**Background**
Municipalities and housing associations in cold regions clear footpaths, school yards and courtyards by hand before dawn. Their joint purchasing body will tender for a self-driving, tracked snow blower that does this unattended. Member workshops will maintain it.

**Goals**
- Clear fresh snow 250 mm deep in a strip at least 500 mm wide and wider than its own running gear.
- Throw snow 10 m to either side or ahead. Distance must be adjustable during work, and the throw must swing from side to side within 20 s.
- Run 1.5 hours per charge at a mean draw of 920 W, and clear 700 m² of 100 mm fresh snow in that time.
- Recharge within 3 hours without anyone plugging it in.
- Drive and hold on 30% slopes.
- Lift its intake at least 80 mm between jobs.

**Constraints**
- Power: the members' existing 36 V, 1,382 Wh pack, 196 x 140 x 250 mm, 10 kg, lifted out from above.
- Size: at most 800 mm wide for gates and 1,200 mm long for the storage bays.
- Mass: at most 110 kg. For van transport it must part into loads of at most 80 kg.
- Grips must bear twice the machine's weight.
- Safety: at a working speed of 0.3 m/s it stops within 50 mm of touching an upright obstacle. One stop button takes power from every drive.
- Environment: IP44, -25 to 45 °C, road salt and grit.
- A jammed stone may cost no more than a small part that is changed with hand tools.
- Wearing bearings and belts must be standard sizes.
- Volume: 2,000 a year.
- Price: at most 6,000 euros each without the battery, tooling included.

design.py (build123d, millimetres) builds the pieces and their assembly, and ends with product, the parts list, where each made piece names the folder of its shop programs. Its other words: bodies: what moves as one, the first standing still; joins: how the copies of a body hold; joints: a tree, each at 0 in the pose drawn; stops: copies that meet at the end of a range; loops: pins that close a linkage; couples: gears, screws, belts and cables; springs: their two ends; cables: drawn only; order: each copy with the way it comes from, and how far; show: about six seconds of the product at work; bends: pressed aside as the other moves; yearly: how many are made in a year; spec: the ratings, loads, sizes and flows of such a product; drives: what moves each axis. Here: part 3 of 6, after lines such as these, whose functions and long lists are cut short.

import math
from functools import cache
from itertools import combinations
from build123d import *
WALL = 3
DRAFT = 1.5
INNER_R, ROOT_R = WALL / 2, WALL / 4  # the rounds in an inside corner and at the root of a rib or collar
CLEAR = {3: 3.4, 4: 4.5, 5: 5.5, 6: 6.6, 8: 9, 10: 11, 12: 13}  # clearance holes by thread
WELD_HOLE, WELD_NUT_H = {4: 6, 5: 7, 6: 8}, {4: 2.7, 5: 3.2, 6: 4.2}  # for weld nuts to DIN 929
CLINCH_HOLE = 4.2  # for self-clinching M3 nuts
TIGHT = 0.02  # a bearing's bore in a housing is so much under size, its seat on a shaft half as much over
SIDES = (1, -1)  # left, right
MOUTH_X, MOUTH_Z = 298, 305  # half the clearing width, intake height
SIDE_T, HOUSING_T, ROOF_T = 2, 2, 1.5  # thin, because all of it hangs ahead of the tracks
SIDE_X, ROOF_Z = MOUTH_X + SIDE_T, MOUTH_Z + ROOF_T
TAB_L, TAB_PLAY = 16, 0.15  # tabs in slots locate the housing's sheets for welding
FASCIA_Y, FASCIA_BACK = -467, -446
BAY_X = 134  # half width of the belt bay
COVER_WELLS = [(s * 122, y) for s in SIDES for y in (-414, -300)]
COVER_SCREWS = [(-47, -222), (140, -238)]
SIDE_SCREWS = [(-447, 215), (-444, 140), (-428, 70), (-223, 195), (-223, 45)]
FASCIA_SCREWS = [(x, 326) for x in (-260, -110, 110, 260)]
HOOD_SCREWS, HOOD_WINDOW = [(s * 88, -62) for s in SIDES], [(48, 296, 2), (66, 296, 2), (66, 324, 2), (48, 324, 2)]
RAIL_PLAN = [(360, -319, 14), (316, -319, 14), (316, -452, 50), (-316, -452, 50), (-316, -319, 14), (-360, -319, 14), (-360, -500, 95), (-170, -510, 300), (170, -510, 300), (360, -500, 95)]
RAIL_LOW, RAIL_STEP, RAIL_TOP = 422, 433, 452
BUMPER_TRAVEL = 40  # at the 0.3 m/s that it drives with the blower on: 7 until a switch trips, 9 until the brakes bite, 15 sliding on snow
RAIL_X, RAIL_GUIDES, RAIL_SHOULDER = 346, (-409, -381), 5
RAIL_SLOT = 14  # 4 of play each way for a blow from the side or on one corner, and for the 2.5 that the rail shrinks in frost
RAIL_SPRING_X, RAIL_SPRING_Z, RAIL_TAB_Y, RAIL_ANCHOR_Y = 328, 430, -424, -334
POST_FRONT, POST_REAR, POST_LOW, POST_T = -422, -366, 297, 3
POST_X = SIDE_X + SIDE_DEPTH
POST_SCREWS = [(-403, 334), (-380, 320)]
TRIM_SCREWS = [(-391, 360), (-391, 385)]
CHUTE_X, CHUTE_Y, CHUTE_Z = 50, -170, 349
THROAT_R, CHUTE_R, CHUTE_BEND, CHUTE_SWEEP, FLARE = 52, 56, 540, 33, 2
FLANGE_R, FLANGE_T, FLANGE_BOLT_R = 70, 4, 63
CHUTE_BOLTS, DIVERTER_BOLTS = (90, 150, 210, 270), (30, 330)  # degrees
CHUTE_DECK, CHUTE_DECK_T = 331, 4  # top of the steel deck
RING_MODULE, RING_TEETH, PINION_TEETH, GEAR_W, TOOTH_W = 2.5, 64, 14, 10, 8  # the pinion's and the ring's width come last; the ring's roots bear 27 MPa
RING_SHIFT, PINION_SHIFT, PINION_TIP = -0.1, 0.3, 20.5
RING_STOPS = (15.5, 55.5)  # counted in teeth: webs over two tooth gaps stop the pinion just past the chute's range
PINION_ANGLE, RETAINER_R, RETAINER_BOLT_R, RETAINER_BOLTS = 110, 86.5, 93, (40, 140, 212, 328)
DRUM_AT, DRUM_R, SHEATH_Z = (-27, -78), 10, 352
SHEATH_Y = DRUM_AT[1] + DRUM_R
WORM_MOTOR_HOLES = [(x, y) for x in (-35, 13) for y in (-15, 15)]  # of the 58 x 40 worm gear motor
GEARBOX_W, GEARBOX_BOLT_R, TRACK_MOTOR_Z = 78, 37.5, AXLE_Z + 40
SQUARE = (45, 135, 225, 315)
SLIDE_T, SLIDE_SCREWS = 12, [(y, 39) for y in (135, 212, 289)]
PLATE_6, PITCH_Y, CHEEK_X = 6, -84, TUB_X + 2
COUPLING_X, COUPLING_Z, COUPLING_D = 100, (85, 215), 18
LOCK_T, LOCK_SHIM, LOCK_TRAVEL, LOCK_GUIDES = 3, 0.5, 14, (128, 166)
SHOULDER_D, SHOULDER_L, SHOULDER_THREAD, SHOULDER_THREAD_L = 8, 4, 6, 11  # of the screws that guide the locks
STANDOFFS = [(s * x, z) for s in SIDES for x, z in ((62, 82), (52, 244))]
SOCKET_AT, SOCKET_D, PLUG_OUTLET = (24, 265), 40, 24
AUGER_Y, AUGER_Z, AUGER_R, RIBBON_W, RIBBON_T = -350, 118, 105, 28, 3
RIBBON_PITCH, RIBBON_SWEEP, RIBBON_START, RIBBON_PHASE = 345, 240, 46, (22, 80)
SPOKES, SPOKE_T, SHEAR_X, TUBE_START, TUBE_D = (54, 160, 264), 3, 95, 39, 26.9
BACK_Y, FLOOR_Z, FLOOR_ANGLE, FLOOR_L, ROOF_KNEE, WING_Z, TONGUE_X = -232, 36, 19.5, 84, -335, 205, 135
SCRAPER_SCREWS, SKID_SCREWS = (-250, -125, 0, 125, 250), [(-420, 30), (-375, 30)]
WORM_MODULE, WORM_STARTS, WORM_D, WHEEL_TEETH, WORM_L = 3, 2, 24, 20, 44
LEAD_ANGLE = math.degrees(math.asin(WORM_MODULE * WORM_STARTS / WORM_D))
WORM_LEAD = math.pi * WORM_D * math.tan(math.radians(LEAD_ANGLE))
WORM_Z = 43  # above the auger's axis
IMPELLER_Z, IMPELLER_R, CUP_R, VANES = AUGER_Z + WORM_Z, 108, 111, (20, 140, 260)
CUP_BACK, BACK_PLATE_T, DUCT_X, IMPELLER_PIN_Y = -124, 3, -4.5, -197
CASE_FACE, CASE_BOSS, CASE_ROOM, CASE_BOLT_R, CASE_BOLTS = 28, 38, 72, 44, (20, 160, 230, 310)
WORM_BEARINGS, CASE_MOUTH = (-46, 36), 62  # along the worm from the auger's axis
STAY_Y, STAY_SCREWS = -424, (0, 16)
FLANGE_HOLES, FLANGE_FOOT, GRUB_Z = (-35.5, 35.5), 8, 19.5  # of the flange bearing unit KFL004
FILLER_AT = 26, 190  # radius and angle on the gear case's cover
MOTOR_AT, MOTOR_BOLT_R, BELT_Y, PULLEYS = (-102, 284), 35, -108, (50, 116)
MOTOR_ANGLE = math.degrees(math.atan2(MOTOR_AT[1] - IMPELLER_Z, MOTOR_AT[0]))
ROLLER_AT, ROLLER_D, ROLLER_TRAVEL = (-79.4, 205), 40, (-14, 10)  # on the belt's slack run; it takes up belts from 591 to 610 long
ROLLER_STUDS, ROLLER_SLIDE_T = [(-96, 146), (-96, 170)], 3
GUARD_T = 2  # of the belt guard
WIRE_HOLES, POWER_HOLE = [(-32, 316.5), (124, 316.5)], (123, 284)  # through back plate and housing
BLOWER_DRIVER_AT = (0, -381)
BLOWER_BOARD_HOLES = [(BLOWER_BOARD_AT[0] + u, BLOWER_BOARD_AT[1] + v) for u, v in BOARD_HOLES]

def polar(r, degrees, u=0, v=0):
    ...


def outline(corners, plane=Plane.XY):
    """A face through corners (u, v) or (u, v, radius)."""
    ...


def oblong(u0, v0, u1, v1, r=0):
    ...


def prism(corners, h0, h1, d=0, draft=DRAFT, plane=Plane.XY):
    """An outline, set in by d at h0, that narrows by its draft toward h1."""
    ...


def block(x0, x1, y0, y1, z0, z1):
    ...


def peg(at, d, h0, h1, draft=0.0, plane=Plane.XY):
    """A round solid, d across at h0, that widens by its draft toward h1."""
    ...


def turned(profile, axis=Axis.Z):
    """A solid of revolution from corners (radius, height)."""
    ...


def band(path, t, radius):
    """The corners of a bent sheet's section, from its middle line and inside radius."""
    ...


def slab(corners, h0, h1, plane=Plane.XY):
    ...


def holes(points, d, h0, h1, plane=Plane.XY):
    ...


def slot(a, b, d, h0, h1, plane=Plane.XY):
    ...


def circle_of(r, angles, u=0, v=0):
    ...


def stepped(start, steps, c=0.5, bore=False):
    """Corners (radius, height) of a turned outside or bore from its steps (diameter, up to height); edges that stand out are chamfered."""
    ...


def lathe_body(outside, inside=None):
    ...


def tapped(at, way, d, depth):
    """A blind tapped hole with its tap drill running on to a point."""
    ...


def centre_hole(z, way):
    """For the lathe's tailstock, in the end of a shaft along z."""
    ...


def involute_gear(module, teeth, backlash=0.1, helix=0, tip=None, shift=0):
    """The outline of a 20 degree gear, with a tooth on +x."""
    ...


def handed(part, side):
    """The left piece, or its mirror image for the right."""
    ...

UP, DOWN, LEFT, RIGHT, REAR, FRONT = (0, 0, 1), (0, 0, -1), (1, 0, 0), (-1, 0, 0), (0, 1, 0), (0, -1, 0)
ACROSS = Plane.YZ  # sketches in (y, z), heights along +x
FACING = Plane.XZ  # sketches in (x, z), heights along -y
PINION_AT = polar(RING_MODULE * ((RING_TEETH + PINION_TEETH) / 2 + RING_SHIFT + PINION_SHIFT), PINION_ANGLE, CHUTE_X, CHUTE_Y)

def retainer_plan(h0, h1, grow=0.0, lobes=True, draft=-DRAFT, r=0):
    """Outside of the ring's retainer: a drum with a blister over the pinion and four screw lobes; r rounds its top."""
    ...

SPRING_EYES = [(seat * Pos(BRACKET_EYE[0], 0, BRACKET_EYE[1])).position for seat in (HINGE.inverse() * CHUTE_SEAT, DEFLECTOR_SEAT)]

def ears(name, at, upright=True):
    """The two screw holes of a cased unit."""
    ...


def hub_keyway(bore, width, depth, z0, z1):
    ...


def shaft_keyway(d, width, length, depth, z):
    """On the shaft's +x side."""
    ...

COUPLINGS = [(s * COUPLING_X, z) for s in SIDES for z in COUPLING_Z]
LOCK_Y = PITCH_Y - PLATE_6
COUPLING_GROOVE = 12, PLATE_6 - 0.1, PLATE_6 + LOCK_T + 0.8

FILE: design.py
def countersink(at, way, d):
    """For an ISO 10642 head, with its clearance hole."""
    head, hole = 1.12 * d + 0.1, CLEAR[d] / 2
    return Plane(at, z_dir=way).location * turned([(0, 0), (head, 0), (hole, head - hole), (hole, 8), (0, 8)])


def make_coupling_plate():
    through = lambda points, d: holes(points, d, -PITCH_Y, -LOCK_Y, FACING)
    with BuildPart() as plate:
        add(slab(oblong(-126, 58, 126, 292, 8), -PITCH_Y, -LOCK_Y, FACING))
        add(through(COUPLINGS, COUPLING_D + 0.8) + through([SOCKET_AT], SOCKET_D + 0.5), mode=Mode.SUBTRACT)
        add(through([(s * COUPLING_X, z) for s in SIDES for z in LOCK_GUIDES], SHOULDER_THREAD) + [countersink((x, PITCH_Y, z), FRONT, 8) for x, z in STANDOFFS], mode=Mode.SUBTRACT)
    return plate.part


def make_module_lock():
    """A slide with two keyholes, about the line of its shafts; its finger tab points to +x."""
    low, high = COUPLING_Z
    shape = [(-16, low - 30, 5), (16, low - 30, 5), (16, high + 2, 5), (48, high + 2, 6), (48, high + 22, 6), (-16, high + 22, 5)]
    with BuildPart() as lock:
        add(slab(shape, -LOCK_T / 2, LOCK_T / 2, FACING))
        add([slot((0, z + 1), (0, z - LOCK_TRAVEL), COUPLING_GROOVE[0] + 0.5, -2, 2, FACING) for z in COUPLING_Z], mode=Mode.SUBTRACT)
        add(holes([(0, z - LOCK_TRAVEL) for z in COUPLING_Z], COUPLING_D + 1, -2, 2, FACING), mode=Mode.SUBTRACT)
        add([slot((0, z - 0.1), (0, z - LOCK_TRAVEL + 0.1), SHOULDER_D + 0.3, -2, 2, FACING) for z in LOCK_GUIDES], mode=Mode.SUBTRACT)
    return lock.part


# ---------------------------------------------------------------- auger housing

FLOOR = Plane((0, BACK_Y + HOUSING_T / 2, FLOOR_Z), x_dir=LEFT, z_dir=Vector(UP).rotate(Axis.X, FLOOR_ANGLE))  # middle of the sloping floor sheet; -y runs down it
DECK_LOW = CHUTE_DECK - CHUTE_DECK_T
SCRAPER_LINE = -48


def housing_tabs(name, play=0):
    """The tabs of one sheet of the housing, or with play the slots that take them."""
    front, mid = BACK_Y + HOUSING_T, HOUSING_T / 2
    both = lambda x, z, normal, t=HOUSING_T: [((x, front, z), normal, FRONT, t, HOUSING_T), ((x, CUP_BACK, z), normal, REAR, t, BACK_PLATE_T)]
    out = lambda degrees: Vector(LEFT).rotate(Axis.Y, -degrees)
    on_scroll = lambda degrees, r, on=0: polar(on, degrees + 90, *polar(r, degrees, 0, IMPELLER_Z))
    tabs = {"back": [((s * MOUTH_X, BACK_Y + mid, z), REAR, (s, 0, 0), HOUSING_T, SIDE_T) for s in SIDES for z in (80, 165)] + [((x, BACK_Y + mid, DECK_LOW), REAR, UP, HOUSING_T + 0.6 * (play > 0), 3) for x in (-10, 100)],
            "roof": [((s * MOUTH_X, y, MOUTH_Z + ROOF_T / 2), UP, (s, 0, 0), ROOF_T, SIDE_T) for s in SIDES for y in (-425, -355)],
            "braces": [tab for s in SIDES for z in (90, 170) for tab in both(s * (TONGUE_X + SIDE_T / 2), z, LEFT, SIDE_T)],
            "duct wall": both(DUCT_X + mid, 292, LEFT),
            "scroll": both(*on_scroll(DUCT_LEAN, CUP_R + mid, 80), out(DUCT_LEAN)) + [tab for a in (-50, -160) for tab in both(*on_scroll(a, CUP_R + mid - 0.15), out(a), HOUSING_T + 0.4)],
            "back plate": [((x, CUP_BACK + BACK_PLATE_T / 2, DECK_LOW), REAR, UP, BACK_PLATE_T, 3) for x in (-6, 106)]}[name]
    return [Plane(at, x_dir=normal, z_dir=way).location * block(-t / 2 - play, t / 2 + play, -TAB_L / 2 - play, TAB_L / 2 + play, 0, depth + 10 * play) for at, normal, way, t, depth in tabs]


def housing_slots(*names):
    return [one for name in names for one in housing_tabs(name, TAB_PLAY)]


def make_housing_back():
    y, lip = BACK_Y + HOUSING_T / 2, FLOOR.from_local_coords((0, -FLOOR_L, 0))
    with BuildPart() as back:
        add([slab(band([(y, DECK_LOW), (y, FLOOR_Z), (lip.Y, lip.Z)], HOUSING_T, 4), -MOUTH_X, MOUTH_X, ACROSS), *housing_tabs("back")])
        add([block(s * (TONGUE_X + SIDE_T), s * SIDE_X, -240, -220, WING_Z + 4, CHUTE_DECK) for s in SIDES], mode=Mode.SUBTRACT)
        add(holes([(0, IMPELLER_Z)], 2 * CUP_R, 220, 240, FACING) + holes(WIRE_HOLES, 14, 220, 240, FACING), mode=Mode.SUBTRACT)
        add(holes([(x, SCRAPER_LINE) for x in SCRAPER_SCREWS], CLEAR[6], -3, 3, FLOOR) + housing_slots("braces", "duct wall", "scroll"), mode=Mode.SUBTRACT)
    return back.part


def make_housing_roof():
    y, z = FASCIA_BACK + ROOF_T / 2, MOUTH_Z + ROOF_T / 2
    flat, sloped = (band([(y, 338), (y, z), *rest], ROOF_T, 4) for rest in ([(BACK_Y, z)], [(ROOF_KNEE, z), (BACK_Y - 0.55, WING_Z)]))
    taps = ears("Blower driver", BLOWER_DRIVER_AT, False), BLOWER_BOARD_HOLES, COVER_WELLS
    with BuildPart() as roof:
        add([slab(flat, -TONGUE_X, TONGUE_X, ACROSS)] + [slab(sloped, s * TONGUE_X, s * MOUTH_X, ACROSS) for s in SIDES] + housing_tabs("roof"))
        add([block(s * TONGUE_X, s * (TONGUE_X + SIDE_T), ROOF_KNEE - 7, BACK_Y + 5, 150, 320) for s in SIDES], mode=Mode.SUBTRACT)  # reliefs, filled by the gussets
        add([h for points, d in zip(taps, (4, CLINCH_HOLE, WELD_HOLE[5])) for h in holes(points, d, MOUTH_Z, ROOF_Z)] + holes([(x, STAY_Y) for x in STAY_SCREWS], CLEAR[6], MOUTH_Z, ROOF_Z), mode=Mode.SUBTRACT)
        add(holes(FASCIA_SCREWS, CLEAR[4], 440, 450, FACING), mode=Mode.SUBTRACT)
    return roof.part


def make_roof_gusset():
    with BuildPart() as gusset:
        add(slab([(ROOF_KNEE - 6.5, ROOF_Z), (ROOF_KNEE - 6.5, MOUTH_Z - 2), (BACK_Y - 6, WING_Z - 3), (BACK_Y, WING_Z - 3), (BACK_Y, ROOF_Z)], 0, SIDE_T, ACROSS))
    return gusset.part


def make_housing_side():
    shape = [(-459, 303, 3), (-457, 100, 118), (-428, 8, 43), (-212, 8, 6), (-216, 220, 10), (-300, 303, 30), (-423, 350.5, 10), (-445, 350.5, 4), (-445, 303)]
    through = lambda points, d: holes(points, d, 0, SIDE_T, ACROSS)
    with BuildPart() as side:
        add(slab(shape, 0, SIDE_T, ACROSS))
        add([Pos(-MOUTH_X, 0, 0) * one for one in housing_slots("back", "roof")] + through([(AUGER_Y + u, AUGER_Z) for u in FLANGE_HOLES], CLEAR[8]), mode=Mode.SUBTRACT)
        add(through(SIDE_SCREWS, WELD_HOLE[4]) + through(POST_SCREWS + SKID_SCREWS, WELD_HOLE[6]), mode=Mode.SUBTRACT)
    return side.part


SCROLL_SWEEP = 270 - math.degrees(math.asin(-DUCT_X / CUP_R))
DUCT_OUT, DUCT_CORNER = CHUTE_X + THROAT_R, (30, 90)  # the outer wall meets the deck at the throat's edge; leg and height of a corner plate
DUCT_LEAN = math.degrees(math.asin(CUP_R / math.hypot(DUCT_OUT, DECK_LOW - IMPELLER_Z)) - math.atan2(DUCT_OUT, DECK_LOW - IMPELLER_Z))


def make_scroll():
    """The impeller's cup, which runs out into the duct's outer wall."""
    at = lambda r, a: polar(r, -a, 0, IMPELLER_Z)
    top = lambda r: polar(r - CUP_R, DUCT_LEAN, *polar(-0.2, 90 + DUCT_LEAN, DUCT_OUT, DECK_LOW))
    radii = CUP_R, CUP_R + HOUSING_T
    with BuildPart() as scroll:
        with BuildSketch(FACING.offset(-CUP_BACK - BACK_PLATE_T)):
            with BuildLine():
                for r in radii:
                    Line(top(r), at(r, -DUCT_LEAN))
                    ThreePointArc(at(r, -DUCT_LEAN), at(r, SCROLL_SWEEP / 2), at(r, SCROLL_SWEEP))
                Line(*map(top, radii))
                Line(*[at(r, SCROLL_SWEEP) for r in radii])
            make_face()
        extrude(amount=CUP_BACK + BACK_PLATE_T - BACK_Y, dir=FRONT)
        add(block(-200, 200, BACK_Y + HOUSING_T, CUP_BACK, 0, CHUTE_DECK).fuse(*housing_tabs("scroll")), mode=Mode.INTERSECT)
    return scroll.part


def duct_corner(way):
    """The plane of the plate across the duct's rear (1) or front (-1) outer corner, and its corners there."""
    (leg, high), y = DUCT_CORNER, CUP_BACK if way > 0 else BACK_Y + HOUSING_T
    a, b, tip = Vector(DUCT_OUT, y - way * leg, DECK_LOW), Vector(DUCT_OUT - leg, y, DECK_LOW), Vector(DUCT_OUT + high * math.tan(math.radians(DUCT_LEAN)), y, DECK_LOW - high)
    plane = Plane(b, x_dir=a - b, z_dir=(tip - b).cross(a - b))
    return plane, [(p.X, p.Y, 2) for p in map(plane.to_local_coords, (b, a, tip))]


def make_duct_corner():
    """It leads the snow from the square duct into the round throat."""
    with BuildPart() as plate:
        add(slab(duct_corner(1)[1], 0, HOUSING_T))
    return plate.part


def make_duct_wall():
    with BuildPart() as wall:
        add([block(DUCT_X, DUCT_X + HOUSING_T, BACK_Y + HOUSING_T, CUP_BACK, IMPELLER_Z + CUP_R, DECK_LOW), *housing_tabs("duct wall")])
    return wall.part


def make_cup_brace():
    with BuildPart() as brace:
        add(slab(oblong(BACK_Y + HOUSING_T, 60, CUP_BACK, 200), 0, SIDE_T, ACROSS))
        add([Pos(-TONGUE_X, 0, 0) * tab for tab in housing_tabs("braces")[:4]])
        add(slab(oblong(BACK_Y + 26, 84, CUP_BACK - 24, 176, 14), 0, SIDE_T, ACROSS), mode=Mode.SUBTRACT)
    return brace.part


MOTOR_BOLTS = circle_of(MOTOR_BOLT_R, [MOTOR_ANGLE + a for a in SQUARE], *MOTOR_AT)


def make_back_plate():
    h0, h1 = -CUP_BACK, -CUP_BACK - BACK_PLATE_T
    through = lambda points, d: holes(points, d, h0, h1, FACING)
    with BuildPart() as plate:
        add(slab([(-144, 40, 8), (144, 40, 8), (144, DECK_LOW), (-152, DECK_LOW, 4), (-152, 240, 20), (-144, 220, 20)], h0, h1, FACING))
        add(housing_tabs("back plate"))
        add(through([(0, IMPELLER_Z)], 38) + through([(u, IMPELLER_Z) for u in FLANGE_HOLES], 8) + through(MOTOR_BOLTS, CLEAR[6]) + through(ROLLER_STUDS, 6) + through(STANDOFFS, 10.2), mode=Mode.SUBTRACT)
        add(through(WIRE_HOLES, 14) + through([POWER_HOLE], 30) + housing_slots("braces", "duct wall", "scroll"), mode=Mode.SUBTRACT)
        add(slot(MOTOR_AT, polar(90, MOTOR_ANGLE, *MOTOR_AT), 19, h0, h1, FACING), mode=Mode.SUBTRACT)
    return plate.part


def make_roller_slide():
    """It carries the belt's roller, and two nuts clamp it where the belt is tight."""
    (x, z), (stud, low), (back, on) = ROLLER_AT, ROLLER_STUDS[0], ROLLER_TRAVEL
    h0, h1 = -CUP_BACK - BACK_PLATE_T, -CUP_BACK - BACK_PLATE_T - ROLLER_SLIDE_T
    with BuildPart() as slide:
        add(slab([(stud - on - 9, low - 11, 5), (stud - back + 10, low - 11, 5), (x + 14, z + 14, 10), (x - 14, z + 14, 10), (stud - on - 9, low + 36, 8)], h0, h1, FACING))
        add([slot((u - on, v), (u - back, v), CLEAR[6], h0, h1, FACING) for u, v in ROLLER_STUDS] + holes([ROLLER_AT], 8, h0, h1, FACING), mode=Mode.SUBTRACT)
    return slide.part


def make_belt_guard():
    x = BAY_X - 2
    with BuildPart() as guard:
        add(slab(band([(-x, 270), (-x, 56), (x, 56), (x, 270)], GUARD_T, 2.5), -CUP_BACK - BACK_PLATE_T, LOCK_T + 1 - LOCK_Y, FACING))
    return guard.part


def worm_motor_places():
    """Mounting faces of the chute's and the deflector's motor, under the deck."""
    return Pos(*PINION_AT, DECK_LOW) * Rot(0, 0, 180), Pos(*DRUM_AT, DECK_LOW)


def worm_motor_screws():
    return [(p.X, p.Y) for place in worm_motor_places() for p in ((place * Pos(u, v)).position for u, v in WORM_MOTOR_HOLES)]


def make_chute_deck():
    shape = [(-56, -260, 8), (151, -260, 8), (151, -122, 4), (127, -122), (127, -74, 8), (106, -47, 8), (-100, -47, 8), (-100, -119, 4), (-56, -119)]
    through = lambda points, d: holes(points, d, DECK_LOW, CHUTE_DECK)
    with BuildPart() as deck:
        add(slab(shape, DECK_LOW, CHUTE_DECK))
        add(through([(CHUTE_X, CHUTE_Y)], 2 * THROAT_R) + through([PINION_AT, DRUM_AT], 14), mode=Mode.SUBTRACT)
        add(through(circle_of(RETAINER_BOLT_R, RETAINER_BOLTS, CHUTE_X, CHUTE_Y) + COVER_SCREWS + HOOD_SCREWS, 5) + housing_slots("back", "back plate"), mode=Mode.SUBTRACT)
        add([countersink((*at, CHUTE_DECK), DOWN, 4) for at in worm_motor_screws()], mode=Mode.SUBTRACT)
    return deck.part


SCRAPER_T, SCRAPER_EDGE, SCRAPER_BEVEL = 3, -102, 2.2  # the bevel's depth, at 30 degrees

def scraper_blank():
    with BuildPart() as blank:
        add(slab(oblong(1 - MOUTH_X, SCRAPER_EDGE, MOUTH_X - 1, -28, 3), 0, SCRAPER_T))
        add([slot((x, SCRAPER_LINE), (x, SCRAPER_LINE + 8), CLEAR[6], 0, SCRAPER_T) for x in SCRAPER_SCREWS], mode=Mode.SUBTRACT)
    return blank.part


def make_scraper():
    run = SCRAPER_BEVEL / math.tan(math.radians(30))
    with BuildPart() as scraper:
        add(scraper_blank())
        add(slab([(SCRAPER_EDGE, SCRAPER_T - SCRAPER_BEVEL), (SCRAPER_EDGE + run, SCRAPER_T), (SCRAPER_EDGE, SCRAPER_T)], -MOUTH_X, MOUTH_X, ACROSS), mode=Mode.SUBTRACT)
    return scraper.part


def make_skid():
    """The shoe that sets the scraper's height over the ground"""
    with BuildPart() as skid:
        add(slab([(-440, 56, 5), (-440, 20, 8), (-418, 1, 20), (-358, 1, 8), (-350, 56, 5)], 0, SLIDE_T, ACROSS))
        add(holes([(y, z + up) for y, z in SKID_SCREWS for up in (0, 14)], CLEAR[6], 0, SLIDE_T, ACROSS), mode=Mode.SUBTRACT)  # two heights
    return skid.part


# ---------------------------------------------------------------- auger, impeller and their drive

SHAFT_END = MOUTH_X - 3
TUBE_END = MOUTH_X - 28
AUGER_SHAFT_D = 20  # bright bar, h9
SHEAR_HOLE = 6.05  # reamed, so that the pin is cut and not bent
SHEAR_WAISTS = [(3.5, TUBE_D / 2 + s * (AUGER_SHAFT_D / 2 + 0.1) - 0.6, 1.2) for s in SIDES]  # a pin lets go at about 46 N m


def make_auger_shaft():
    with BuildPart() as shaft:
        add(lathe_body(stepped(-SHAFT_END, [(AUGER_SHAFT_D, SHAFT_END)])))
        add([shaft_keyway(20, 6, 28, 3.5, 0), *holes([(0, s * SHEAR_X) for s in SIDES], SHEAR_HOLE, -12, 12, ACROSS)], mode=Mode.SUBTRACT)
    return shaft.part


def make_auger_tube():
    with BuildPart() as tube:
        with BuildSketch(Plane.XY.offset(TUBE_START)):
            Circle(TUBE_D / 2)
            Circle(TUBE_D / 2 - 3.2, mode=Mode.SUBTRACT)
        extrude(amount=TUBE_END - TUBE_START)
        add(peg((0, SHEAR_X), SHEAR_HOLE, -15, 15, 0, ACROSS), mode=Mode.SUBTRACT)
    return tube.part


def ribbon_half(r):
    """Half the ribbon's thickness along the axis, at radius r."""
    return RIBBON_T / 2 * math.hypot(1, RIBBON_PITCH / (2 * math.pi * r))


def helicoid(section, a0, a1):
    """A section in (radius, height), screwed from one angle to another at the ribbon's pitch."""
    count = round((a1 - a0) / 12)
    angles = [a0 + (a1 - a0) * k / count for k in range(count + 1)]
    return Solid.make_loft([Pos(0, 0, RIBBON_PITCH * a / 360) * Rot(0, 0, a) * outline(section, Plane.XZ).outer_wire() for a in angles])


def make_auger_ribbon(side=1):
    """Right-handed on the left, left-handed on the right; saw teeth on its rim."""
    inner = AUGER_R - RIBBON_W
    notches = [slab([polar(AUGER_R + 3, a - 14), polar(AUGER_R - 4, a), polar(AUGER_R + 3, a + 1)], RIBBON_PITCH * a / 360 - 25, RIBBON_PITCH * a / 360 + 15) for a in range(22, RIBBON_SWEEP, 22)]
    with BuildPart() as ribbon:
        add(helicoid([(inner, -ribbon_half(inner)), (AUGER_R, -ribbon_half(AUGER_R)), (AUGER_R, ribbon_half(AUGER_R)), (inner, ribbon_half(inner))], 0, RIBBON_SWEEP))
        add(notches, mode=Mode.SUBTRACT)
    return ribbon.part if side > 0 else ribbon.part.mirror(Plane.XZ)


def make_auger_spoke():
    with BuildPart() as spoke:
        with BuildSketch(Plane.XY.offset(-SPOKE_T / 2)):
            Polygon((-90, -6), (0, -21), (90, -6), (90, 6), (0, 21), (-90, 6), align=None)
            Circle(AUGER_R - RIBBON_W - 0.1, mode=Mode.INTERSECT)
            Circle(TUBE_D / 2 + 0.15, mode=Mode.SUBTRACT)
        extrude(amount=SPOKE_T)
    return spoke.part


# The worm shaft, impeller and pulleys are built along z, which lies along the robot's +y
WORM_ROOT, WORM_TIP = WORM_D / 2 - 1.25 * WORM_MODULE, WORM_D / 2 + WORM_MODULE
PULLEY_SEAT, PULLEY_END = CUP_BACK + 1 - AUGER_Y, BELT_Y + 7.5 - AUGER_Y
WORM_SHAFT = stepped(WORM_BEARINGS[0], [(12 + TIGHT / 2, WORM_BEARINGS[0] + 10), (2 * WORM_ROOT - 0.3, -WORM_L / 2), (2 * WORM_TIP, 33), (25, WORM_BEARINGS[1]), (20 + TIGHT / 2, CASE_MOUTH + 4), (19.98, PULLEY_SEAT), (15.98, PULLEY_END)])
WORM_RELIEF = WORM_L / 2, 33.5
PULLEY_KEY = BELT_Y - AUGER_Y - 3
WORM_FLOOR = math.pi * WORM_MODULE / 2 / math.cos(math.radians(LEAD_ANGLE)) - 2.5 * WORM_MODULE * math.tan(math.radians(20)) + 0.3  # width of the groove's floor


def make_worm_shaft():
    rise = WORM_TIP + 0.5 - WORM_ROOT
    flank = WORM_FLOOR / 2 + rise * math.tan(math.radians(20))
    groove = outline([(WORM_ROOT, -WORM_FLOOR / 2), (WORM_ROOT + rise, -flank), (WORM_ROOT + rise, flank), (WORM_ROOT, WORM_FLOOR / 2)], Plane.XZ)
    turn = Solid.sweep(groove, Edge.make_helix(WORM_LEAD, WORM_LEAD, WORM_D / 2, lefthand=True), is_frenet=True)
    with BuildPart() as worm:
        Cylinder(WORM_TIP, WORM_L)
        for k in range(-2 * WORM_STARTS - 1, WORM_STARTS + 1):
            add(Pos(0, 0, (k + 0.5) * WORM_LEAD / WORM_STARTS) * turn, mode=Mode.SUBTRACT)
    with BuildPart() as shaft:
        add(lathe_body(WORM_SHAFT))
        add([turned(oblong(WORM_ROOT - 0.15, WORM_RELIEF[0], 20, WORM_RELIEF[1])), peg((0, 0), 40, -WORM_L / 2, WORM_L / 2)], mode=Mode.SUBTRACT)
        add(worm.part)
        add([shaft_keyway(16, 5, 14, 3, PULLEY_KEY), tapped((0, 0, PULLEY_END), DOWN, 5, 12), peg((0, IMPELLER_PIN_Y - AUGER_Y), 6, -12, 12, 0, ACROSS), centre_hole(WORM_BEARINGS[0], UP)], mode=Mode.SUBTRACT)
    return shaft.part


# At the rated 75 N m the flanks bear about 490 MPa by DIN 3996, of about 700 allowed for this bronze and life; the shear pins let go at 92 N m
WHEEL_FACE = 18
WHEEL_PITCH_R = WORM_MODULE * WHEEL_TEETH / 2 / math.cos(math.radians(LEAD_ANGLE))
WHEEL_LEAD = 2 * math.pi * WHEEL_PITCH_R / math.tan(math.radians(LEAD_ANGLE))
WHEEL_HUB, WHEEL_THROAT, WHEEL_RIM = 16.8, WHEEL_PITCH_R + 0.8 * WORM_MODULE, 34.3


def make_worm_wheel():
    """Hobbed to a throat, so that it bears on the worm along lines; the hollow of its flanks is left out"""
    twist = -360 * WHEEL_FACE / WHEEL_LEAD
    teeth = Pos(0, 0, -WHEEL_FACE / 2) * Rot(0, 0, -twist / 2) * involute_gear(WORM_MODULE, WHEEL_TEETH, 0.25, LEAD_ANGLE, WHEEL_RIM)
    with BuildPart() as wheel:
        add(Solid.extrude_linear_with_rotation(teeth, (0, 0, -WHEEL_FACE / 2), (0, 0, WHEEL_FACE), twist))
        add(Solid.make_torus(WORM_Z, WORM_Z - WHEEL_THROAT), mode=Mode.SUBTRACT)
        add(lathe_body(stepped(-WHEEL_HUB, [(32, WHEEL_HUB)], 0.3)))
        add([lathe_body(stepped(-WHEEL_HUB, [(20.02, WHEEL_HUB)], bore=True)), hub_keyway(20, 6, 2.8, -20, 20)], mode=Mode.SUBTRACT)
    return wheel.part


# The gear case is built with the auger's axis along z, the worm's along x and +y upward. It holds 30 g of synthetic gear grease NLGI 00, up to the filler hole.
WORM_AXIS = Plane((0, WORM_Z, 0), x_dir=REAR, z_dir=LEFT)
CASE_STOCK, CASE_LEAD_IN = 0.5, 1.2
CASE_SEATS = (32 - TIGHT, WORM_BEARINGS[0], WORM_BEARINGS[0] + 12), (42 - TIGHT, WORM_BEARINGS[1], CASE_MOUTH)
CAP_D, CAP_T, CAP_FACE = 22, 4, -51.2  # the press's anvil reaches the nose bearing's inner ring through this bore, and a sealing cap shuts it afterwards
CAP_SEAT = CAP_D, CAP_FACE - 1, WORM_BEARINGS[0] - 1
CASE_GROOVE = 44.5, WORM_BEARINGS[1] + 12, WORM_BEARINGS[1] + 13.85  # DIN 472, 42


def case_outside():
    face = CASE_FACE + CASE_STOCK
    drum = turned([(0, -CASE_BOSS), (17.5, -CASE_BOSS, 1), (18, -24, 2), (40.4, -24, 4), (41, 0), (40.2, face), (0, face)])
    tube = WORM_AXIS.location * turned([(0, CAP_FACE - 0.2), (10, CAP_FACE - 0.2), (21.5, -50, 3), (21.5, -30), (25.5, 28), (25.5, CASE_MOUTH), (0, CASE_MOUTH)])
    lugs = [Pos(*at) * turned([(0, -1.5), (6.4, -1.5, 1.4), (6.5, 0), (5.8, face), (0, face)]) for at in circle_of(CASE_BOLT_R, CASE_BOLTS)]
    return drum.fuse(tube, *lugs)


def case_room():
    """What the die's core forms: the wheel's chamber and the hole for its bush."""
    return turned([(0, -CASE_BOSS), (12.2, -CASE_BOSS), (12.75, -20), (34.6, -20, 1.5), (CASE_ROOM / 2 - 0.35, CASE_FACE + 2), (0, CASE_FACE + 2)])


def case_slide():
    """What the die's slide forms: the worm's bore."""
    front, rear = WORM_BEARINGS
    return WORM_AXIS.location * turned([(0, CAP_SEAT[1]), (CAP_D / 2 - 0.6, CAP_SEAT[1]), (CAP_D / 2 - 0.5, front - 1), (12, front - 1), (12.1, front), (15.3, front), (15.5, front + 11), (17.7, front + 11), (19.4, rear), (20, rear), (20.7, CASE_MOUTH), (20.8, CASE_MOUTH + 3), (0, CASE_MOUTH + 3)])


def case_casting():
    with BuildPart() as case:
        add(case_outside())
        for room in (case_room(), case_slide(), *[peg(at, 4.6, CASE_FACE + 1, -3, -0.6) for at in circle_of(CASE_BOLT_R, CASE_BOLTS)]):
            add(room, mode=Mode.SUBTRACT)
    return case.part


def make_gear_case():
    with BuildPart() as case:
        add(case_casting())
        add([block(-60, 60, -60, 60, CASE_FACE, CASE_FACE + 1), peg((0, 0), CASE_ROOM, CASE_FACE - 9, CASE_FACE), peg((0, 0), 26 - TIGHT, -CASE_BOSS, -19)], mode=Mode.SUBTRACT)
        add(peg((0, 0), CASE_ROOM, CASE_FACE - CASE_LEAD_IN, CASE_FACE, 30), mode=Mode.SUBTRACT)
        add([peg((0, 0), d, h0, h1, 0, WORM_AXIS) for d, h0, h1 in (*CASE_SEATS, CAP_SEAT, CASE_GROOVE)], mode=Mode.SUBTRACT)
        add([tapped((*at, CASE_FACE), DOWN, 6, 14) for at in circle_of(CASE_BOLT_R, CASE_BOLTS)], mode=Mode.SUBTRACT)
    return case.part


CASE_COVER = stepped(20, [(CASE_ROOM - 0.06, CASE_FACE), (100, CASE_FACE + 4), (36, CASE_BOSS)]), stepped(20, [(26 - TIGHT, CASE_BOSS)], bore=True)
COVER_GROOVE = 68.8, 22.3, 25  # squeezes a 68 x 2 O-ring by a fifth


def make_case_cover():
    with BuildPart() as cover:
        add(lathe_body(*CASE_COVER))
        add(turned(oblong(COVER_GROOVE[0] / 2, COVER_GROOVE[1], CASE_ROOM, COVER_GROOVE[2])), mode=Mode.SUBTRACT)
        add(holes(circle_of(CASE_BOLT_R, CASE_BOLTS), CLEAR[6], CASE_FACE, CASE_FACE + 4) + holes([polar(*FILLER_AT)], 10, 20, CASE_FACE + 4), mode=Mode.SUBTRACT)
    return cover.part


def make_case_stay():
    x, z = CASE_FACE + 4 + 1.5, MOUTH_Z - 1.5
    (y0, z0), (y1, _) = circle_of(CASE_BOLT_R, CASE_BOLTS[:2], AUGER_Y, AUGER_Z)
    shape = [(y1 - 10, z0 - 10, 8), (y1 + 14, z0 - 10, 4), (AUGER_Y - 12, z0 + 9, 12), (AUGER_Y + 12, z0 + 9, 12), (y0 - 14, z0 - 10, 4), (y0 + 14, z0 - 10, 8), (AUGER_Y - 8, z0 + 50, 60),
             (STAY_Y + 13, z - 22), (STAY_Y + 13, z + 5), (STAY_Y - 13, z + 5), (STAY_Y - 13, z - 26, 20), (y1 + 8, z0 + 50, 60)]
    with BuildPart() as stay:
        add(slab(band([(x, 100), (x, z), (STAY_SCREWS[0] - 10, z)], 3, 4), 250, 460, FACING))
        add(slab(shape, -20, 40, ACROSS), mode=Mode.INTERSECT)
        add(holes([(y0, z0), (y1, z0)], CLEAR[6], x - 2, x + 2, ACROSS) + [slot((u, STAY_Y - 2), (u, STAY_Y + 2), CLEAR[6], z - 2, z + 2) for u in STAY_SCREWS], mode=Mode.SUBTRACT)
    return stay.part


IMPELLER_HUB = stepped(IMPELLER_PIN_Y - 10, [(34, -150)]), stepped(IMPELLER_PIN_Y - 10, [(20.05, -150)], bore=True)
DISC_Y, DISC_T, DISC_EYE = CUP_BACK - 7, 2, 49


def make_impeller_hub():
    with BuildPart() as hub:
        add(lathe_body(*IMPELLER_HUB))
        add(peg((0, IMPELLER_PIN_Y), 6, -20, 20, 0, ACROSS), mode=Mode.SUBTRACT)
    return hub.part


def make_impeller_disc():
    with BuildPart() as disc:
        with BuildSketch(Plane.XY.offset(DISC_Y)):
            Circle(IMPELLER_R)
            Circle(DISC_EYE, mode=Mode.SUBTRACT)
        extrude(amount=DISC_T)
    return disc.part


def make_impeller_vane():
    with BuildPart() as vane:
        add(slab([(17, -185), (17, -152), (DISC_EYE + 1, -148, 4), (DISC_EYE + 1, DISC_Y), (IMPELLER_R - 0.1, DISC_Y), (IMPELLER_R - 0.1, -225, 6), (58, -225, 12), (38, -185, 8)], -1.5, 1.5, FACING))
    return vane.part


def pulley_groove(datum):
    """Section of a groove for an XPZ belt."""
    r = datum / 2
    return [(r + 2, -4.85), (r - 8, -1.6), (r - 8, 1.6), (r + 2, 4.85)]


MOTOR_PULLEY = stepped(-8, [(PULLEYS[0] + 4, 8)]), stepped(-8, [(14, 8)], 0.3, True)
IMPELLER_PULLEY = stepped(PULLEY_SEAT + AUGER_Y - BELT_Y, [(30, -8), (PULLEYS[1] + 4, 8)]), stepped(PULLEY_SEAT + AUGER_Y - BELT_Y, [(16, 8)], bore=True)
PULLEY_HOLES = circle_of(31, range(30, 360, 60))


def make_motor_pulley():
    with BuildPart() as pulley:
        add(lathe_body(*MOTOR_PULLEY))
        add([turned(pulley_groove(PULLEYS[0])), hub_keyway(14, 5, 2.3, -8, 8)], mode=Mode.SUBTRACT)
    return pulley.part


def make_impeller_pulley():
    with BuildPart() as pulley:
        add(lathe_body(*IMPELLER_PULLEY))
        add([turned(pulley_groove(PULLEYS[1])), hub_keyway(16, 5, 2.3, -16, 8), *holes(PULLEY_HOLES, 20, -8, 8)], mode=Mode.SUBTRACT)
    return pulley.part


# ---------------------------------------------------------------- chute's ring and drives

RING_Z = CHUTE_DECK + 3  # on the slide ring
RING_H = CHUTE_Z - RING_Z
RETAINER_TOP = RING_Z + GEAR_W + 0.6 + WALL
RING_INSERTS = CHUTE_BOLTS + DIVERTER_BOLTS
RING_RIM = 76.5  # just inside the teeth's roots


def make_slide_ring():
    with BuildPart() as ring:
        with BuildSketch():
            Circle(RETAINER_R - WALL - 0.5)
            Circle(THROAT_R + 0.5, mode=Mode.SUBTRACT)
        extrude(amount=RING_Z - CHUTE_DECK)
    return ring.part


def ring_channel(grow=0):
    """The room that is cored out of the ring from below."""
    rim, step, top, r = RING_RIM - WALL + grow, GEAR_W - WALL + grow, RING_H - WALL + grow, INNER_R + grow
    return turned([(55 - grow, -1), (rim + 0.1, -1), (rim - 0.1, step, r), (67.1 + grow, step, INNER_R), (67 + grow, top, r), (55.2 - grow, top, r)])


def make_chute_ring():
    inserts = circle_of(FLANGE_BOLT_R, RING_INSERTS)
    with BuildPart() as ring:
        extrude(involute_gear(RING_MODULE, RING_TEETH, 0.3, shift=RING_SHIFT), amount=TOOTH_W, dir=UP)
        add([Rot(0, 0, 360 * k / RING_TEETH) * slab(oblong(RING_RIM - 1, -3.9, RING_RIM + 5, 3.9), TOOTH_W, GEAR_W) for k in RING_STOPS])
        add(turned([(0, 0), (RING_RIM, 0), (RING_RIM, GEAR_W), (FLANGE_R, GEAR_W, INNER_R), (FLANGE_R - 0.1, RING_H), (0, RING_H)]))
        add(peg((0, 0), 2 * THROAT_R, 0, RING_H, -0.5), mode=Mode.SUBTRACT)
        add(ring_channel().cut(*[peg(at, 11, 5, RING_H, 0.75) for at in inserts]), mode=Mode.SUBTRACT)
        add(holes(inserts, 6, 5, RING_H), mode=Mode.SUBTRACT)
    return ring.part


PINION_JOURNAL, PINION_BORE = 12, (4.04, 3.04)  # the bore's radius and its flat, for the motor's 8 mm shaft
PINION_COLLAR = [(11, GEAR_W), (10, GEAR_W + 0.3), (PINION_JOURNAL / 2, GEAR_W + 0.3)]  # it keeps the teeth off the retainer's roof
PINION_BLANK = stepped(-2.7, [(13, 0), (2 * PINION_TIP, GEAR_W)], 0.3) + PINION_COLLAR + stepped(GEAR_W, [(PINION_JOURNAL, RETAINER_TOP - RING_Z)], 0.3)[2:]


def make_chute_pinion():
    """Its journal runs in the retainer, which takes the teeth's force off the motor's shaft."""
    r, flat = PINION_BORE
    with BuildPart() as pinion:
        extrude(involute_gear(RING_MODULE, PINION_TEETH, 0.3, shift=PINION_SHIFT), amount=GEAR_W, dir=UP)
        add(peg((0, 0), 24, -3, 14))
        add(lathe_body(PINION_BLANK), mode=Mode.INTERSECT)
        add(peg((0, 0), 2 * r, -3, 14).cut(block(flat, 6, -6, 6, -3, 14)), mode=Mode.SUBTRACT)
    return pinion.part


def retainer_skin(wall=0):
    return retainer_plan(CHUTE_DECK - wall, RETAINER_TOP - wall, -wall, lobes=False, r=INNER_R * wall / WALL)


def make_ring_retainer():
    lobes = circle_of(RETAINER_BOLT_R, RETAINER_BOLTS, CHUTE_X, CHUTE_Y)
    with BuildPart() as retainer:
        add(retainer_skin())
        add([peg(at, 16, CHUTE_DECK, CHUTE_DECK + 4, -DRAFT) for at in lobes])
        add(prism(oblong(6, SHEATH_Y - 7, 9, SHEATH_Y + 7), RETAINER_TOP - 1, SHEATH_Z + 5, draft=1))  # stop of the cable's sheath
        add(prism(oblong(0, SHEATH_Y - 1.2, 12, SHEATH_Y + 1.2), SHEATH_Z - 1.5, SHEATH_Z + 6, draft=-1), mode=Mode.SUBTRACT)
        add(retainer_skin(WALL), mode=Mode.SUBTRACT)
        add([peg((CHUTE_X, CHUTE_Y), 2 * FLANGE_R + 1, RETAINER_TOP - WALL - 0.1, RETAINER_TOP + 0.1, 1), *holes(lobes, CLEAR[5], CHUTE_DECK, CHUTE_DECK + 5)], mode=Mode.SUBTRACT)
        add(peg((CHUTE_X, CHUTE_Y), 2 * FLANGE_R + 1, RETAINER_TOP - WALL + 1, RETAINER_TOP - WALL - 0.1, 45), mode=Mode.SUBTRACT)  # clears the round at the foot of the ring's neck
        add(peg(PINION_AT, PINION_JOURNAL + 0.3, RETAINER_TOP - WALL, RETAINER_TOP), mode=Mode.SUBTRACT)
    return retainer.part


DRUM_LOW = CHUTE_DECK + 1
CABLE_DRUM = stepped(0, [(26, SHEATH_Z - DRUM_LOW + 5)]), stepped(0, [(8.05, SHEATH_Z - DRUM_LOW + 5)], 0, True)
DRUM_GROOVE = 2 * DRUM_R - 1.5, SHEATH_Z - DRUM_LOW - 2.5, SHEATH_Z - DRUM_LOW + 2.5
DRUM_SCREW_Z = 5


def make_cable_drum():
    d, z0, z1 = DRUM_GROOVE
    with BuildPart() as drum:
        add(lathe_body(*CABLE_DRUM))
        add([turned(oblong(d / 2, z0, 20, z1)), peg((0, DRUM_SCREW_Z), 5, 0, 15, 0, ACROSS), peg((0, (z0 + z1) / 2), 2, 0, 15, 0, ACROSS)], mode=Mode.SUBTRACT)
    return drum.part


# ---------------------------------------------------------------- bumper

POST_TOP = RAIL_LOW - 0.2


def make_bumper_post(side=1):
    """Web against the side cover, a front flange, a top flange with the slot for the rail's screws, and a tab for its spring.
    The left slot ends in two Vs, which centre the rail: the springs draw it into the first."""
    x, z, t = POST_X + POST_T / 2, POST_TOP - POST_T / 2, POST_T
    front, rear, half = RAIL_GUIDES[0] - 3, RAIL_GUIDES[1] + BUMPER_TRAVEL + 3, RAIL_SLOT / 2
    web = [(POST_FRONT, POST_LOW + 12), (POST_FRONT + 8, POST_LOW + 12), (POST_FRONT + 20, POST_LOW, 6), (POST_REAR + 2, POST_LOW, 6), (POST_REAR + 2, 388, 10), (rear + 9, 411), (rear + 9, 430),
           (POST_FRONT + 2, 430), (POST_FRONT + 2, 413), (POST_FRONT + 9, 413), (POST_FRONT + 9, 409), (POST_FRONT, 409)]
    vee = lambda y, way: [(RAIL_X + way * u, y + way * (abs(u) - 3 * (math.sqrt(2) - 1)), 2) for u in (-half, 0, half)]
    guide = vee(front, 1) + vee(rear, -1) if side > 0 else oblong(RAIL_X - half, front, RAIL_X + half, rear, 2)
    with BuildPart() as post:
        add(slab(band([(x, 280), (x, z), (RAIL_PLAN[0][0], z)], t, 3), 300, 440, FACING))
        add(slab(web, 300, 370, ACROSS), mode=Mode.INTERSECT)
        add(block(POST_X - 1, POST_X + 5, POST_FRONT - 1, POST_FRONT + 6, POST_LOW, 410), mode=Mode.SUBTRACT)
        add(slab(band([(x, POST_FRONT + 7), (x, POST_FRONT + t / 2), (POST_X + 20, POST_FRONT + t / 2)], t, 3), POST_LOW + 12, 409))
        add(slab(band([(POST_FRONT + 4, z), (RAIL_TAB_Y - t / 2, z), (RAIL_TAB_Y - t / 2, RAIL_SPRING_Z + 5)], t, 3), RAIL_SPRING_X - 4.5, RAIL_SPRING_X + 4.5, ACROSS))
        add([h for points, d in ((POST_SCREWS, CLEAR[6]), (TRIM_SCREWS, CLEAR[4])) for h in holes(points, d, POST_X, POST_X + t, ACROSS)], mode=Mode.SUBTRACT)
        add([slab(guide, z - 2, z + 2), peg((RAIL_SPRING_X, RAIL_SPRING_Z), 3, -RAIL_TAB_Y, t - RAIL_TAB_Y, 0, FACING)], mode=Mode.SUBTRACT)
    return handed(post.part, side)


# Outside, wire, fitted and free length of the two pull springs, between their hooks, which aren't drawn
HOOK_L = 6
BUMPER_SPRING = 11, 1.2, RAIL_ANCHOR_Y - RAIL_TAB_Y - 2 * HOOK_L, 54
DEFLECTOR_SPRING = 14, 1.5, round((SPRING_EYES[1] - SPRING_EYES[0]).length - 2 * HOOK_L, 1), 54


def make_spring(outside, wire, fitted):
    with BuildPart() as spring:
        with BuildSketch():
            Circle(outside / 2)
            Circle(outside / 2 - wire, mode=Mode.SUBTRACT)
        extrude(amount=fitted)
    return spring.part


# ---------------------------------------------------------------- standard parts

HEADS = {"ISO7380": {3: (5.7, 1.65), 4: (7.6, 2.2), 5: (9.5, 2.75), 6: (10.5, 3.3), 8: (14, 4.4)}, "ISO4762": {5: (8.5, 5), 6: (10, 6), 8: (13, 8)}, "TAPPING": {2.9: (5.5, 2.4), 4.2: (8, 3.5)},
         "ISO10642": {4: (8.96, 2.48), 8: (17.92, 4.96)}, "ISO4017": {10: (16, 6.4)}, "ISO4026": {5: (5, 0)}}
NUTS = {"ISO10511 M4": (4, 7, 3.2, 5), "ISO7040 M6": (6, 10, 5.2, 7), "ISO7040 M8": (8, 13, 6.8, 9.2), "ISO4032 M8": (8, 13, 6.8, 6.8), "ISO4035 M8": (8, 13, 4, 4),
        "ISO7040 M12": (12, 18, 10.8, 14.4), "ISO4035 M10": (10, 16, 5, 5), "ISO4035 M12": (12, 18, 6, 6), "ISO4035 M16": (16, 24, 8, 8)}
BEARINGS = {6204: (20, 28.6, 47, 14), 6004: (20, 27, 42, 12), 6201: (12, 18.4, 32, 10)}


def hexagon(flats, z0, z1):
    return slab(circle_of(flats / math.sqrt(3), range(0, 360, 60)), z0, z1)


@cache
def make_screw(name):
    standard, size = name.split()
    d, length = (float(v) for v in size.lstrip("M").split("x"))
    head, high = HEADS[standard][d]
    r, tip = d / 2, (0.4 * d, 0.8 * d) if standard == "TAPPING" else (0.12 * d, 0.12 * d)
    shank = [(0, -length), (r - tip[0], -length), (r, tip[1] - length)]
    crown = {"ISO7380": [(r, 0), (head / 2, 0), (head / 2, 0.15 * high), (0.42 * head, 0.55 * high), (0.22 * head, high), (0, high)],
             "TAPPING": [(r, 0), (head / 2, 0), (head / 2, 0.55 * high), (0.32 * head, high), (0, high)],
             "ISO4762": [(r, 0), (head / 2, 0), (head / 2, 0.9 * high), (0.45 * head, high), (0, high)],
             "ISO10642": [(r, -high), (head / 2, 0), (0, 0)]}.get(standard, [(r, 0), (0, 0)])
    with BuildPart() as screw:
        add(turned(shank + crown))
        top = 0 if standard == "ISO10642" else high
        if standard == "ISO4017":
            add(hexagon(head, 0, high))
        else:
            add(hexagon(d * {"ISO4762": 0.8, "ISO4026": 0.5}.get(standard, 0.6), top - 0.4 * d, top), mode=Mode.SUBTRACT)
    return screw.part


def make_nut(name):
    d, flats, high, total = NUTS[name]
    with BuildPart() as nut:
        add(hexagon(flats, 0, high))
        add(peg((0, 0), 0.9 * flats, 0, total))
        add(peg((0, 0), d, 0, total), mode=Mode.SUBTRACT)
    return nut.part


def make_weld_nut(d):
    """DIN 929; its collar centres it in the sheet's hole."""
    with BuildPart() as nut:
        add([hexagon(d + 5, 0, WELD_NUT_H[d]), peg((0, 0), WELD_HOLE[d], -0.8, 0)])
        add(peg((0, 0), d, -0.8, d), mode=Mode.SUBTRACT)
    return nut.part


def make_ring(bore, outside, high):
    """A washer, a round nut or one ring of a bearing."""
    with BuildPart() as ring:
        with BuildSketch():
            Circle(outside / 2)
            Circle(bore / 2, mode=Mode.SUBTRACT)
        extrude(amount=high)
    return ring.part


def make_wave_washer(bore, outside, t, high):
    """Three waves, at the height that it has when fitted."""
    swing = (high - t) / 2
    rims = [Edge.make_spline([(*polar(d / 2, a), swing + polar(swing, 3 * a)[0]) for a in range(0, 360, 10)], periodic=True) for d in (bore, outside)]
    with BuildPart() as washer:
        extrude(Face.make_surface_from_curves(*rims), amount=t, dir=UP)
    return washer.part


def make_insert():
    with BuildPart() as insert:
        add(Pos(0, 0, -8) * make_ring(5, 6, 8))
    return insert.part


def make_clinch_nut():
    with BuildPart() as nut:
        add([make_ring(3, 6.3, 1.5), Pos(0, 0, -0.9) * make_ring(3, CLINCH_HOLE, 0.9)])
    return nut.part


def make_bearing_ring(size, outer):
    bore, middle, outside, wide = BEARINGS[size]
    return make_ring(middle + 0.2, outside, wide) if outer else make_ring(bore, middle, wide)


def make_seal(bore, outside, wide):
    r, rim = bore / 2, outside / 2
    with BuildPart() as seal:
        add(turned([(r, 0.6), (r + 0.8, 0), (r + 1.2, wide - 1.2), (rim - 1, wide - 1.2), (rim - 1, 0), (rim, 0), (rim, wide), (r + 0.3, wide)]))
    return seal.part


def make_sealing_cap(outside, wide):
    rim = outside / 2
    with BuildPart() as cap:
        add(turned([(0, 0), (rim, 0, 0.4), (rim, wide), (rim - 1.2, wide), (rim - 1.2, 1.2), (0, 1.2)]))
    return cap.part


def make_o_ring(bore, cord):
    with BuildPart() as ring:
        Torus((bore + cord) / 2, cord / 2)
    return ring.part


def make_bush(bore, outside, length, flange, flange_t):
    with BuildPart() as bush:
        add(turned([(bore / 2, 0), (flange / 2, 0), (flange / 2, flange_t), (outside / 2, flange_t), (outside / 2, length), (bore / 2, length)]))
    return bush.part


def make_grommet(hole, bore, panel, flange_t=1.5):
    """With a flange outside and a coned lip that snaps through."""
    r, rim = hole / 2, hole / 2 + flange_t
    with BuildPart() as grommet:
        add(turned([(bore / 2, flange_t), (rim, flange_t, 0.4 * flange_t), (rim, 0), (r, 0), (r, -panel), (r + 0.8, -panel), (r - 0.4, -panel - flange_t), (bore / 2, -panel - flange_t)]))
    return grommet.part


def make_circlip(groove):
    with BuildPart() as clip:
        with BuildSketch():
            Circle(groove / 2)
            with Locations((0, -0.8)):
                Circle(groove / 2 - 3.5, mode=Mode.SUBTRACT)
            with Locations((0, 3.2 - groove / 2)):
                RectangleRounded(17, 6.4, 1)
            Circle(groove / 2, mode=Mode.INTERSECT)
            Rectangle(7, groove, align=(Align.CENTER, Align.MAX), mode=Mode.SUBTRACT)
            with Locations((-6, 3.8 - groove / 2), (6, 3.8 - groove / 2)):
                Circle(1.25, mode=Mode.SUBTRACT)
        extrude(amount=1.75)
    return clip.part


def make_e_clip(groove, outside, t):
    with BuildPart() as clip:
        add(make_ring(groove, outside, t))
        add(block(0, outside, -0.42 * groove, 0.42 * groove, 0, t), mode=Mode.SUBTRACT)
    return clip.part


def make_key(width, length, shaft_d, depth):
    """As it lies in a shaft's keyway."""
    with BuildPart() as key:
        add(slot((0, (width - length) / 2), (0, (length - width) / 2), width, shaft_d / 2 - depth, shaft_d / 2 - depth + width, ACROSS))
    return key.part


def make_shoulder_screw(d, length, thread, thread_l, head, high):
    r = d / 2 - 0.015
    with BuildPart() as screw:
        add(turned([(0, -thread_l), (thread / 2 - 0.5, -thread_l), (thread / 2, 0.5 - thread_l), (thread / 2, 0), (r, 0), (r, length), (head / 2, length), (head / 2, length + high), (0, length + high)]))
        add(hexagon(d / 2, length + high / 2, length + high), mode=Mode.SUBTRACT)
    return screw.part


def make_pin(d, length, head, *grooves, hole=None):
    """A headed pin with grooves (diameter, from, width) for its clip or to shear at, and a cross hole for its cotter."""
    with BuildPart() as pin:
        add(lathe_body(stepped(-length, [(d, 0), (head, d / 3)])))
        add([turned(oblong(root / 2, -start, d, -start - width)) for root, start, width in grooves], mode=Mode.SUBTRACT)
        if hole:
            add(peg((0, -hole), 1.6, -d, d, 0, ACROSS), mode=Mode.SUBTRACT)
    return pin.part


def make_split_pin():
    with BuildPart() as pin:
        add(peg((0, 0), 1.4, -4, 4.2, 0, ACROSS))
        add(Pos(5.5, 0, -0.6) * make_ring(1.8, 3.6, 1.2))
        add(block(-4, -3.3, -4, 4, -0.6, 0.6))
    return pin.part


def make_standoff(d, flats, length, stud):
    """With a stud, or tapped from both ends."""
    with BuildPart() as post:
        add([hexagon(flats, 0, length)] + [peg((0, 0), d, -stud, 0)] * (stud > 0))
        add([peg((0, 0), d, length, length - 2 * d)] + [peg((0, 0), d, 0, 2 * d)] * (stud == 0), mode=Mode.SUBTRACT)
    return post.part


def make_disc(d, high):
    with BuildPart() as disc:
        add(lathe_body(stepped(0, [(d, high)], 0.2)))
    return disc.part


def make_gland():
    with BuildPart() as gland:
        add([hexagon(19, 0, 4), turned([(0, -9), (8, -9), (8, 7), (9.5, 7), (9.5, 17), (7, 21), (0, 21)])])
        add(peg((0, 0), 10.2, -9, 21), mode=Mode.SUBTRACT)
    return gland.part


def make_belt():
    """Round both pulleys, with the roller on its back; built in the robot's x and z."""
    wheels = [((0, IMPELLER_Z), PULLEYS[1] / 2), (MOTOR_AT, PULLEYS[0] / 2), (ROLLER_AT, -ROLLER_D / 2 - 2)]
    runs = list(zip(wheels, wheels[1:] + wheels[:1]))
    outward = [math.degrees(math.atan2(b[1] - a[1], b[0] - a[0]) - math.acos((r - q) / math.dist(a, b))) for (a, r), (b, q) in runs]
    section = lambda at, r, angle: Pos(*at) * Rot(0, 0, angle) * outline([(r + 2, -4.85), (r - 6, -2.25), (r - 6, 2.25), (r + 2, 4.85)], Plane.XZ)
    with BuildPart() as belt:
        for k, ((a, r), (b, q)) in enumerate(runs):
            way = math.copysign(1, r)
            add(Solid.revolve(section(a, r, outward[k - 1]), way * (outward[k] - outward[k - 1]) % 360, Axis((*a, 0), (0, 0, way))))
            add(Solid.extrude(section(a, r, outward[k]), Vector(polar(q, outward[k], *b)) - Vector(polar(r, outward[k], *a))))
    return belt.part


def make_roller(outer):
    """The belt's roller or its sleeve, from the face that is clamped."""
    with BuildPart() as roller:
        add(lathe_body(stepped(3, [(ROLLER_D, 16)]), stepped(3, [(15.1, 7), (19.1, 12), (15.1, 16)], 0, True)) if outer else lathe_body(stepped(0, [(15, 7.05), (19, 11.95), (15, 17)], 0), stepped(0, [(8.1, 17)], 0, True)))
    return roller.part


def make_flange_unit():
    """Its housing with the outer ring; the bolts lie along x."""
    with BuildPart() as unit:
        add(slab([(54, 0, 9.5), (0, 32, 27.5), (-54, 0, 9.5), (0, -32, 27.5)], 0, FLANGE_FOOT))
        add(peg((0, 0), 52, FLANGE_FOOT, 16, -10))
        add(holes([(u, 0) for u in FLANGE_HOLES], 10, 0, FLANGE_FOOT) + [peg((0, 0), 29.1, 0, 16), peg((0, 0), 33.1, 4.95, 11.05)], mode=Mode.SUBTRACT)
    return unit.part


def make_flange_unit_ring():
    """With the hole for one of its two grub screws"""
    with BuildPart() as ring:
        add(lathe_body(stepped(2.5, [(29, 5), (33, 11), (29, 23)], 0), stepped(2.5, [(20.02, 23)], bore=True)))
        add(peg((0, GRUB_Z), 5, 0, 15, 0, ACROSS), mode=Mode.SUBTRACT)
    return ring.part


def make_filler_plug():
    with BuildPart() as plug:
        add(lathe_body(stepped(-8, [(10, 0), (14, 3)], 0.4)))
        add(hexagon(5, -2, 3), mode=Mode.SUBTRACT)
    return plug.part


# ---------------------------------------------------------------- bought units

GEARBOX_THREADS = [(at, z, z + way * 16) for at in circle_of(GEARBOX_BOLT_R, SQUARE) for z, way in ((GEARBOX_W / 2, -1), (-GEARBOX_W / 2, 1))]
TRACK_MOTOR_D, TRACK_MOTOR_L = 76, 176
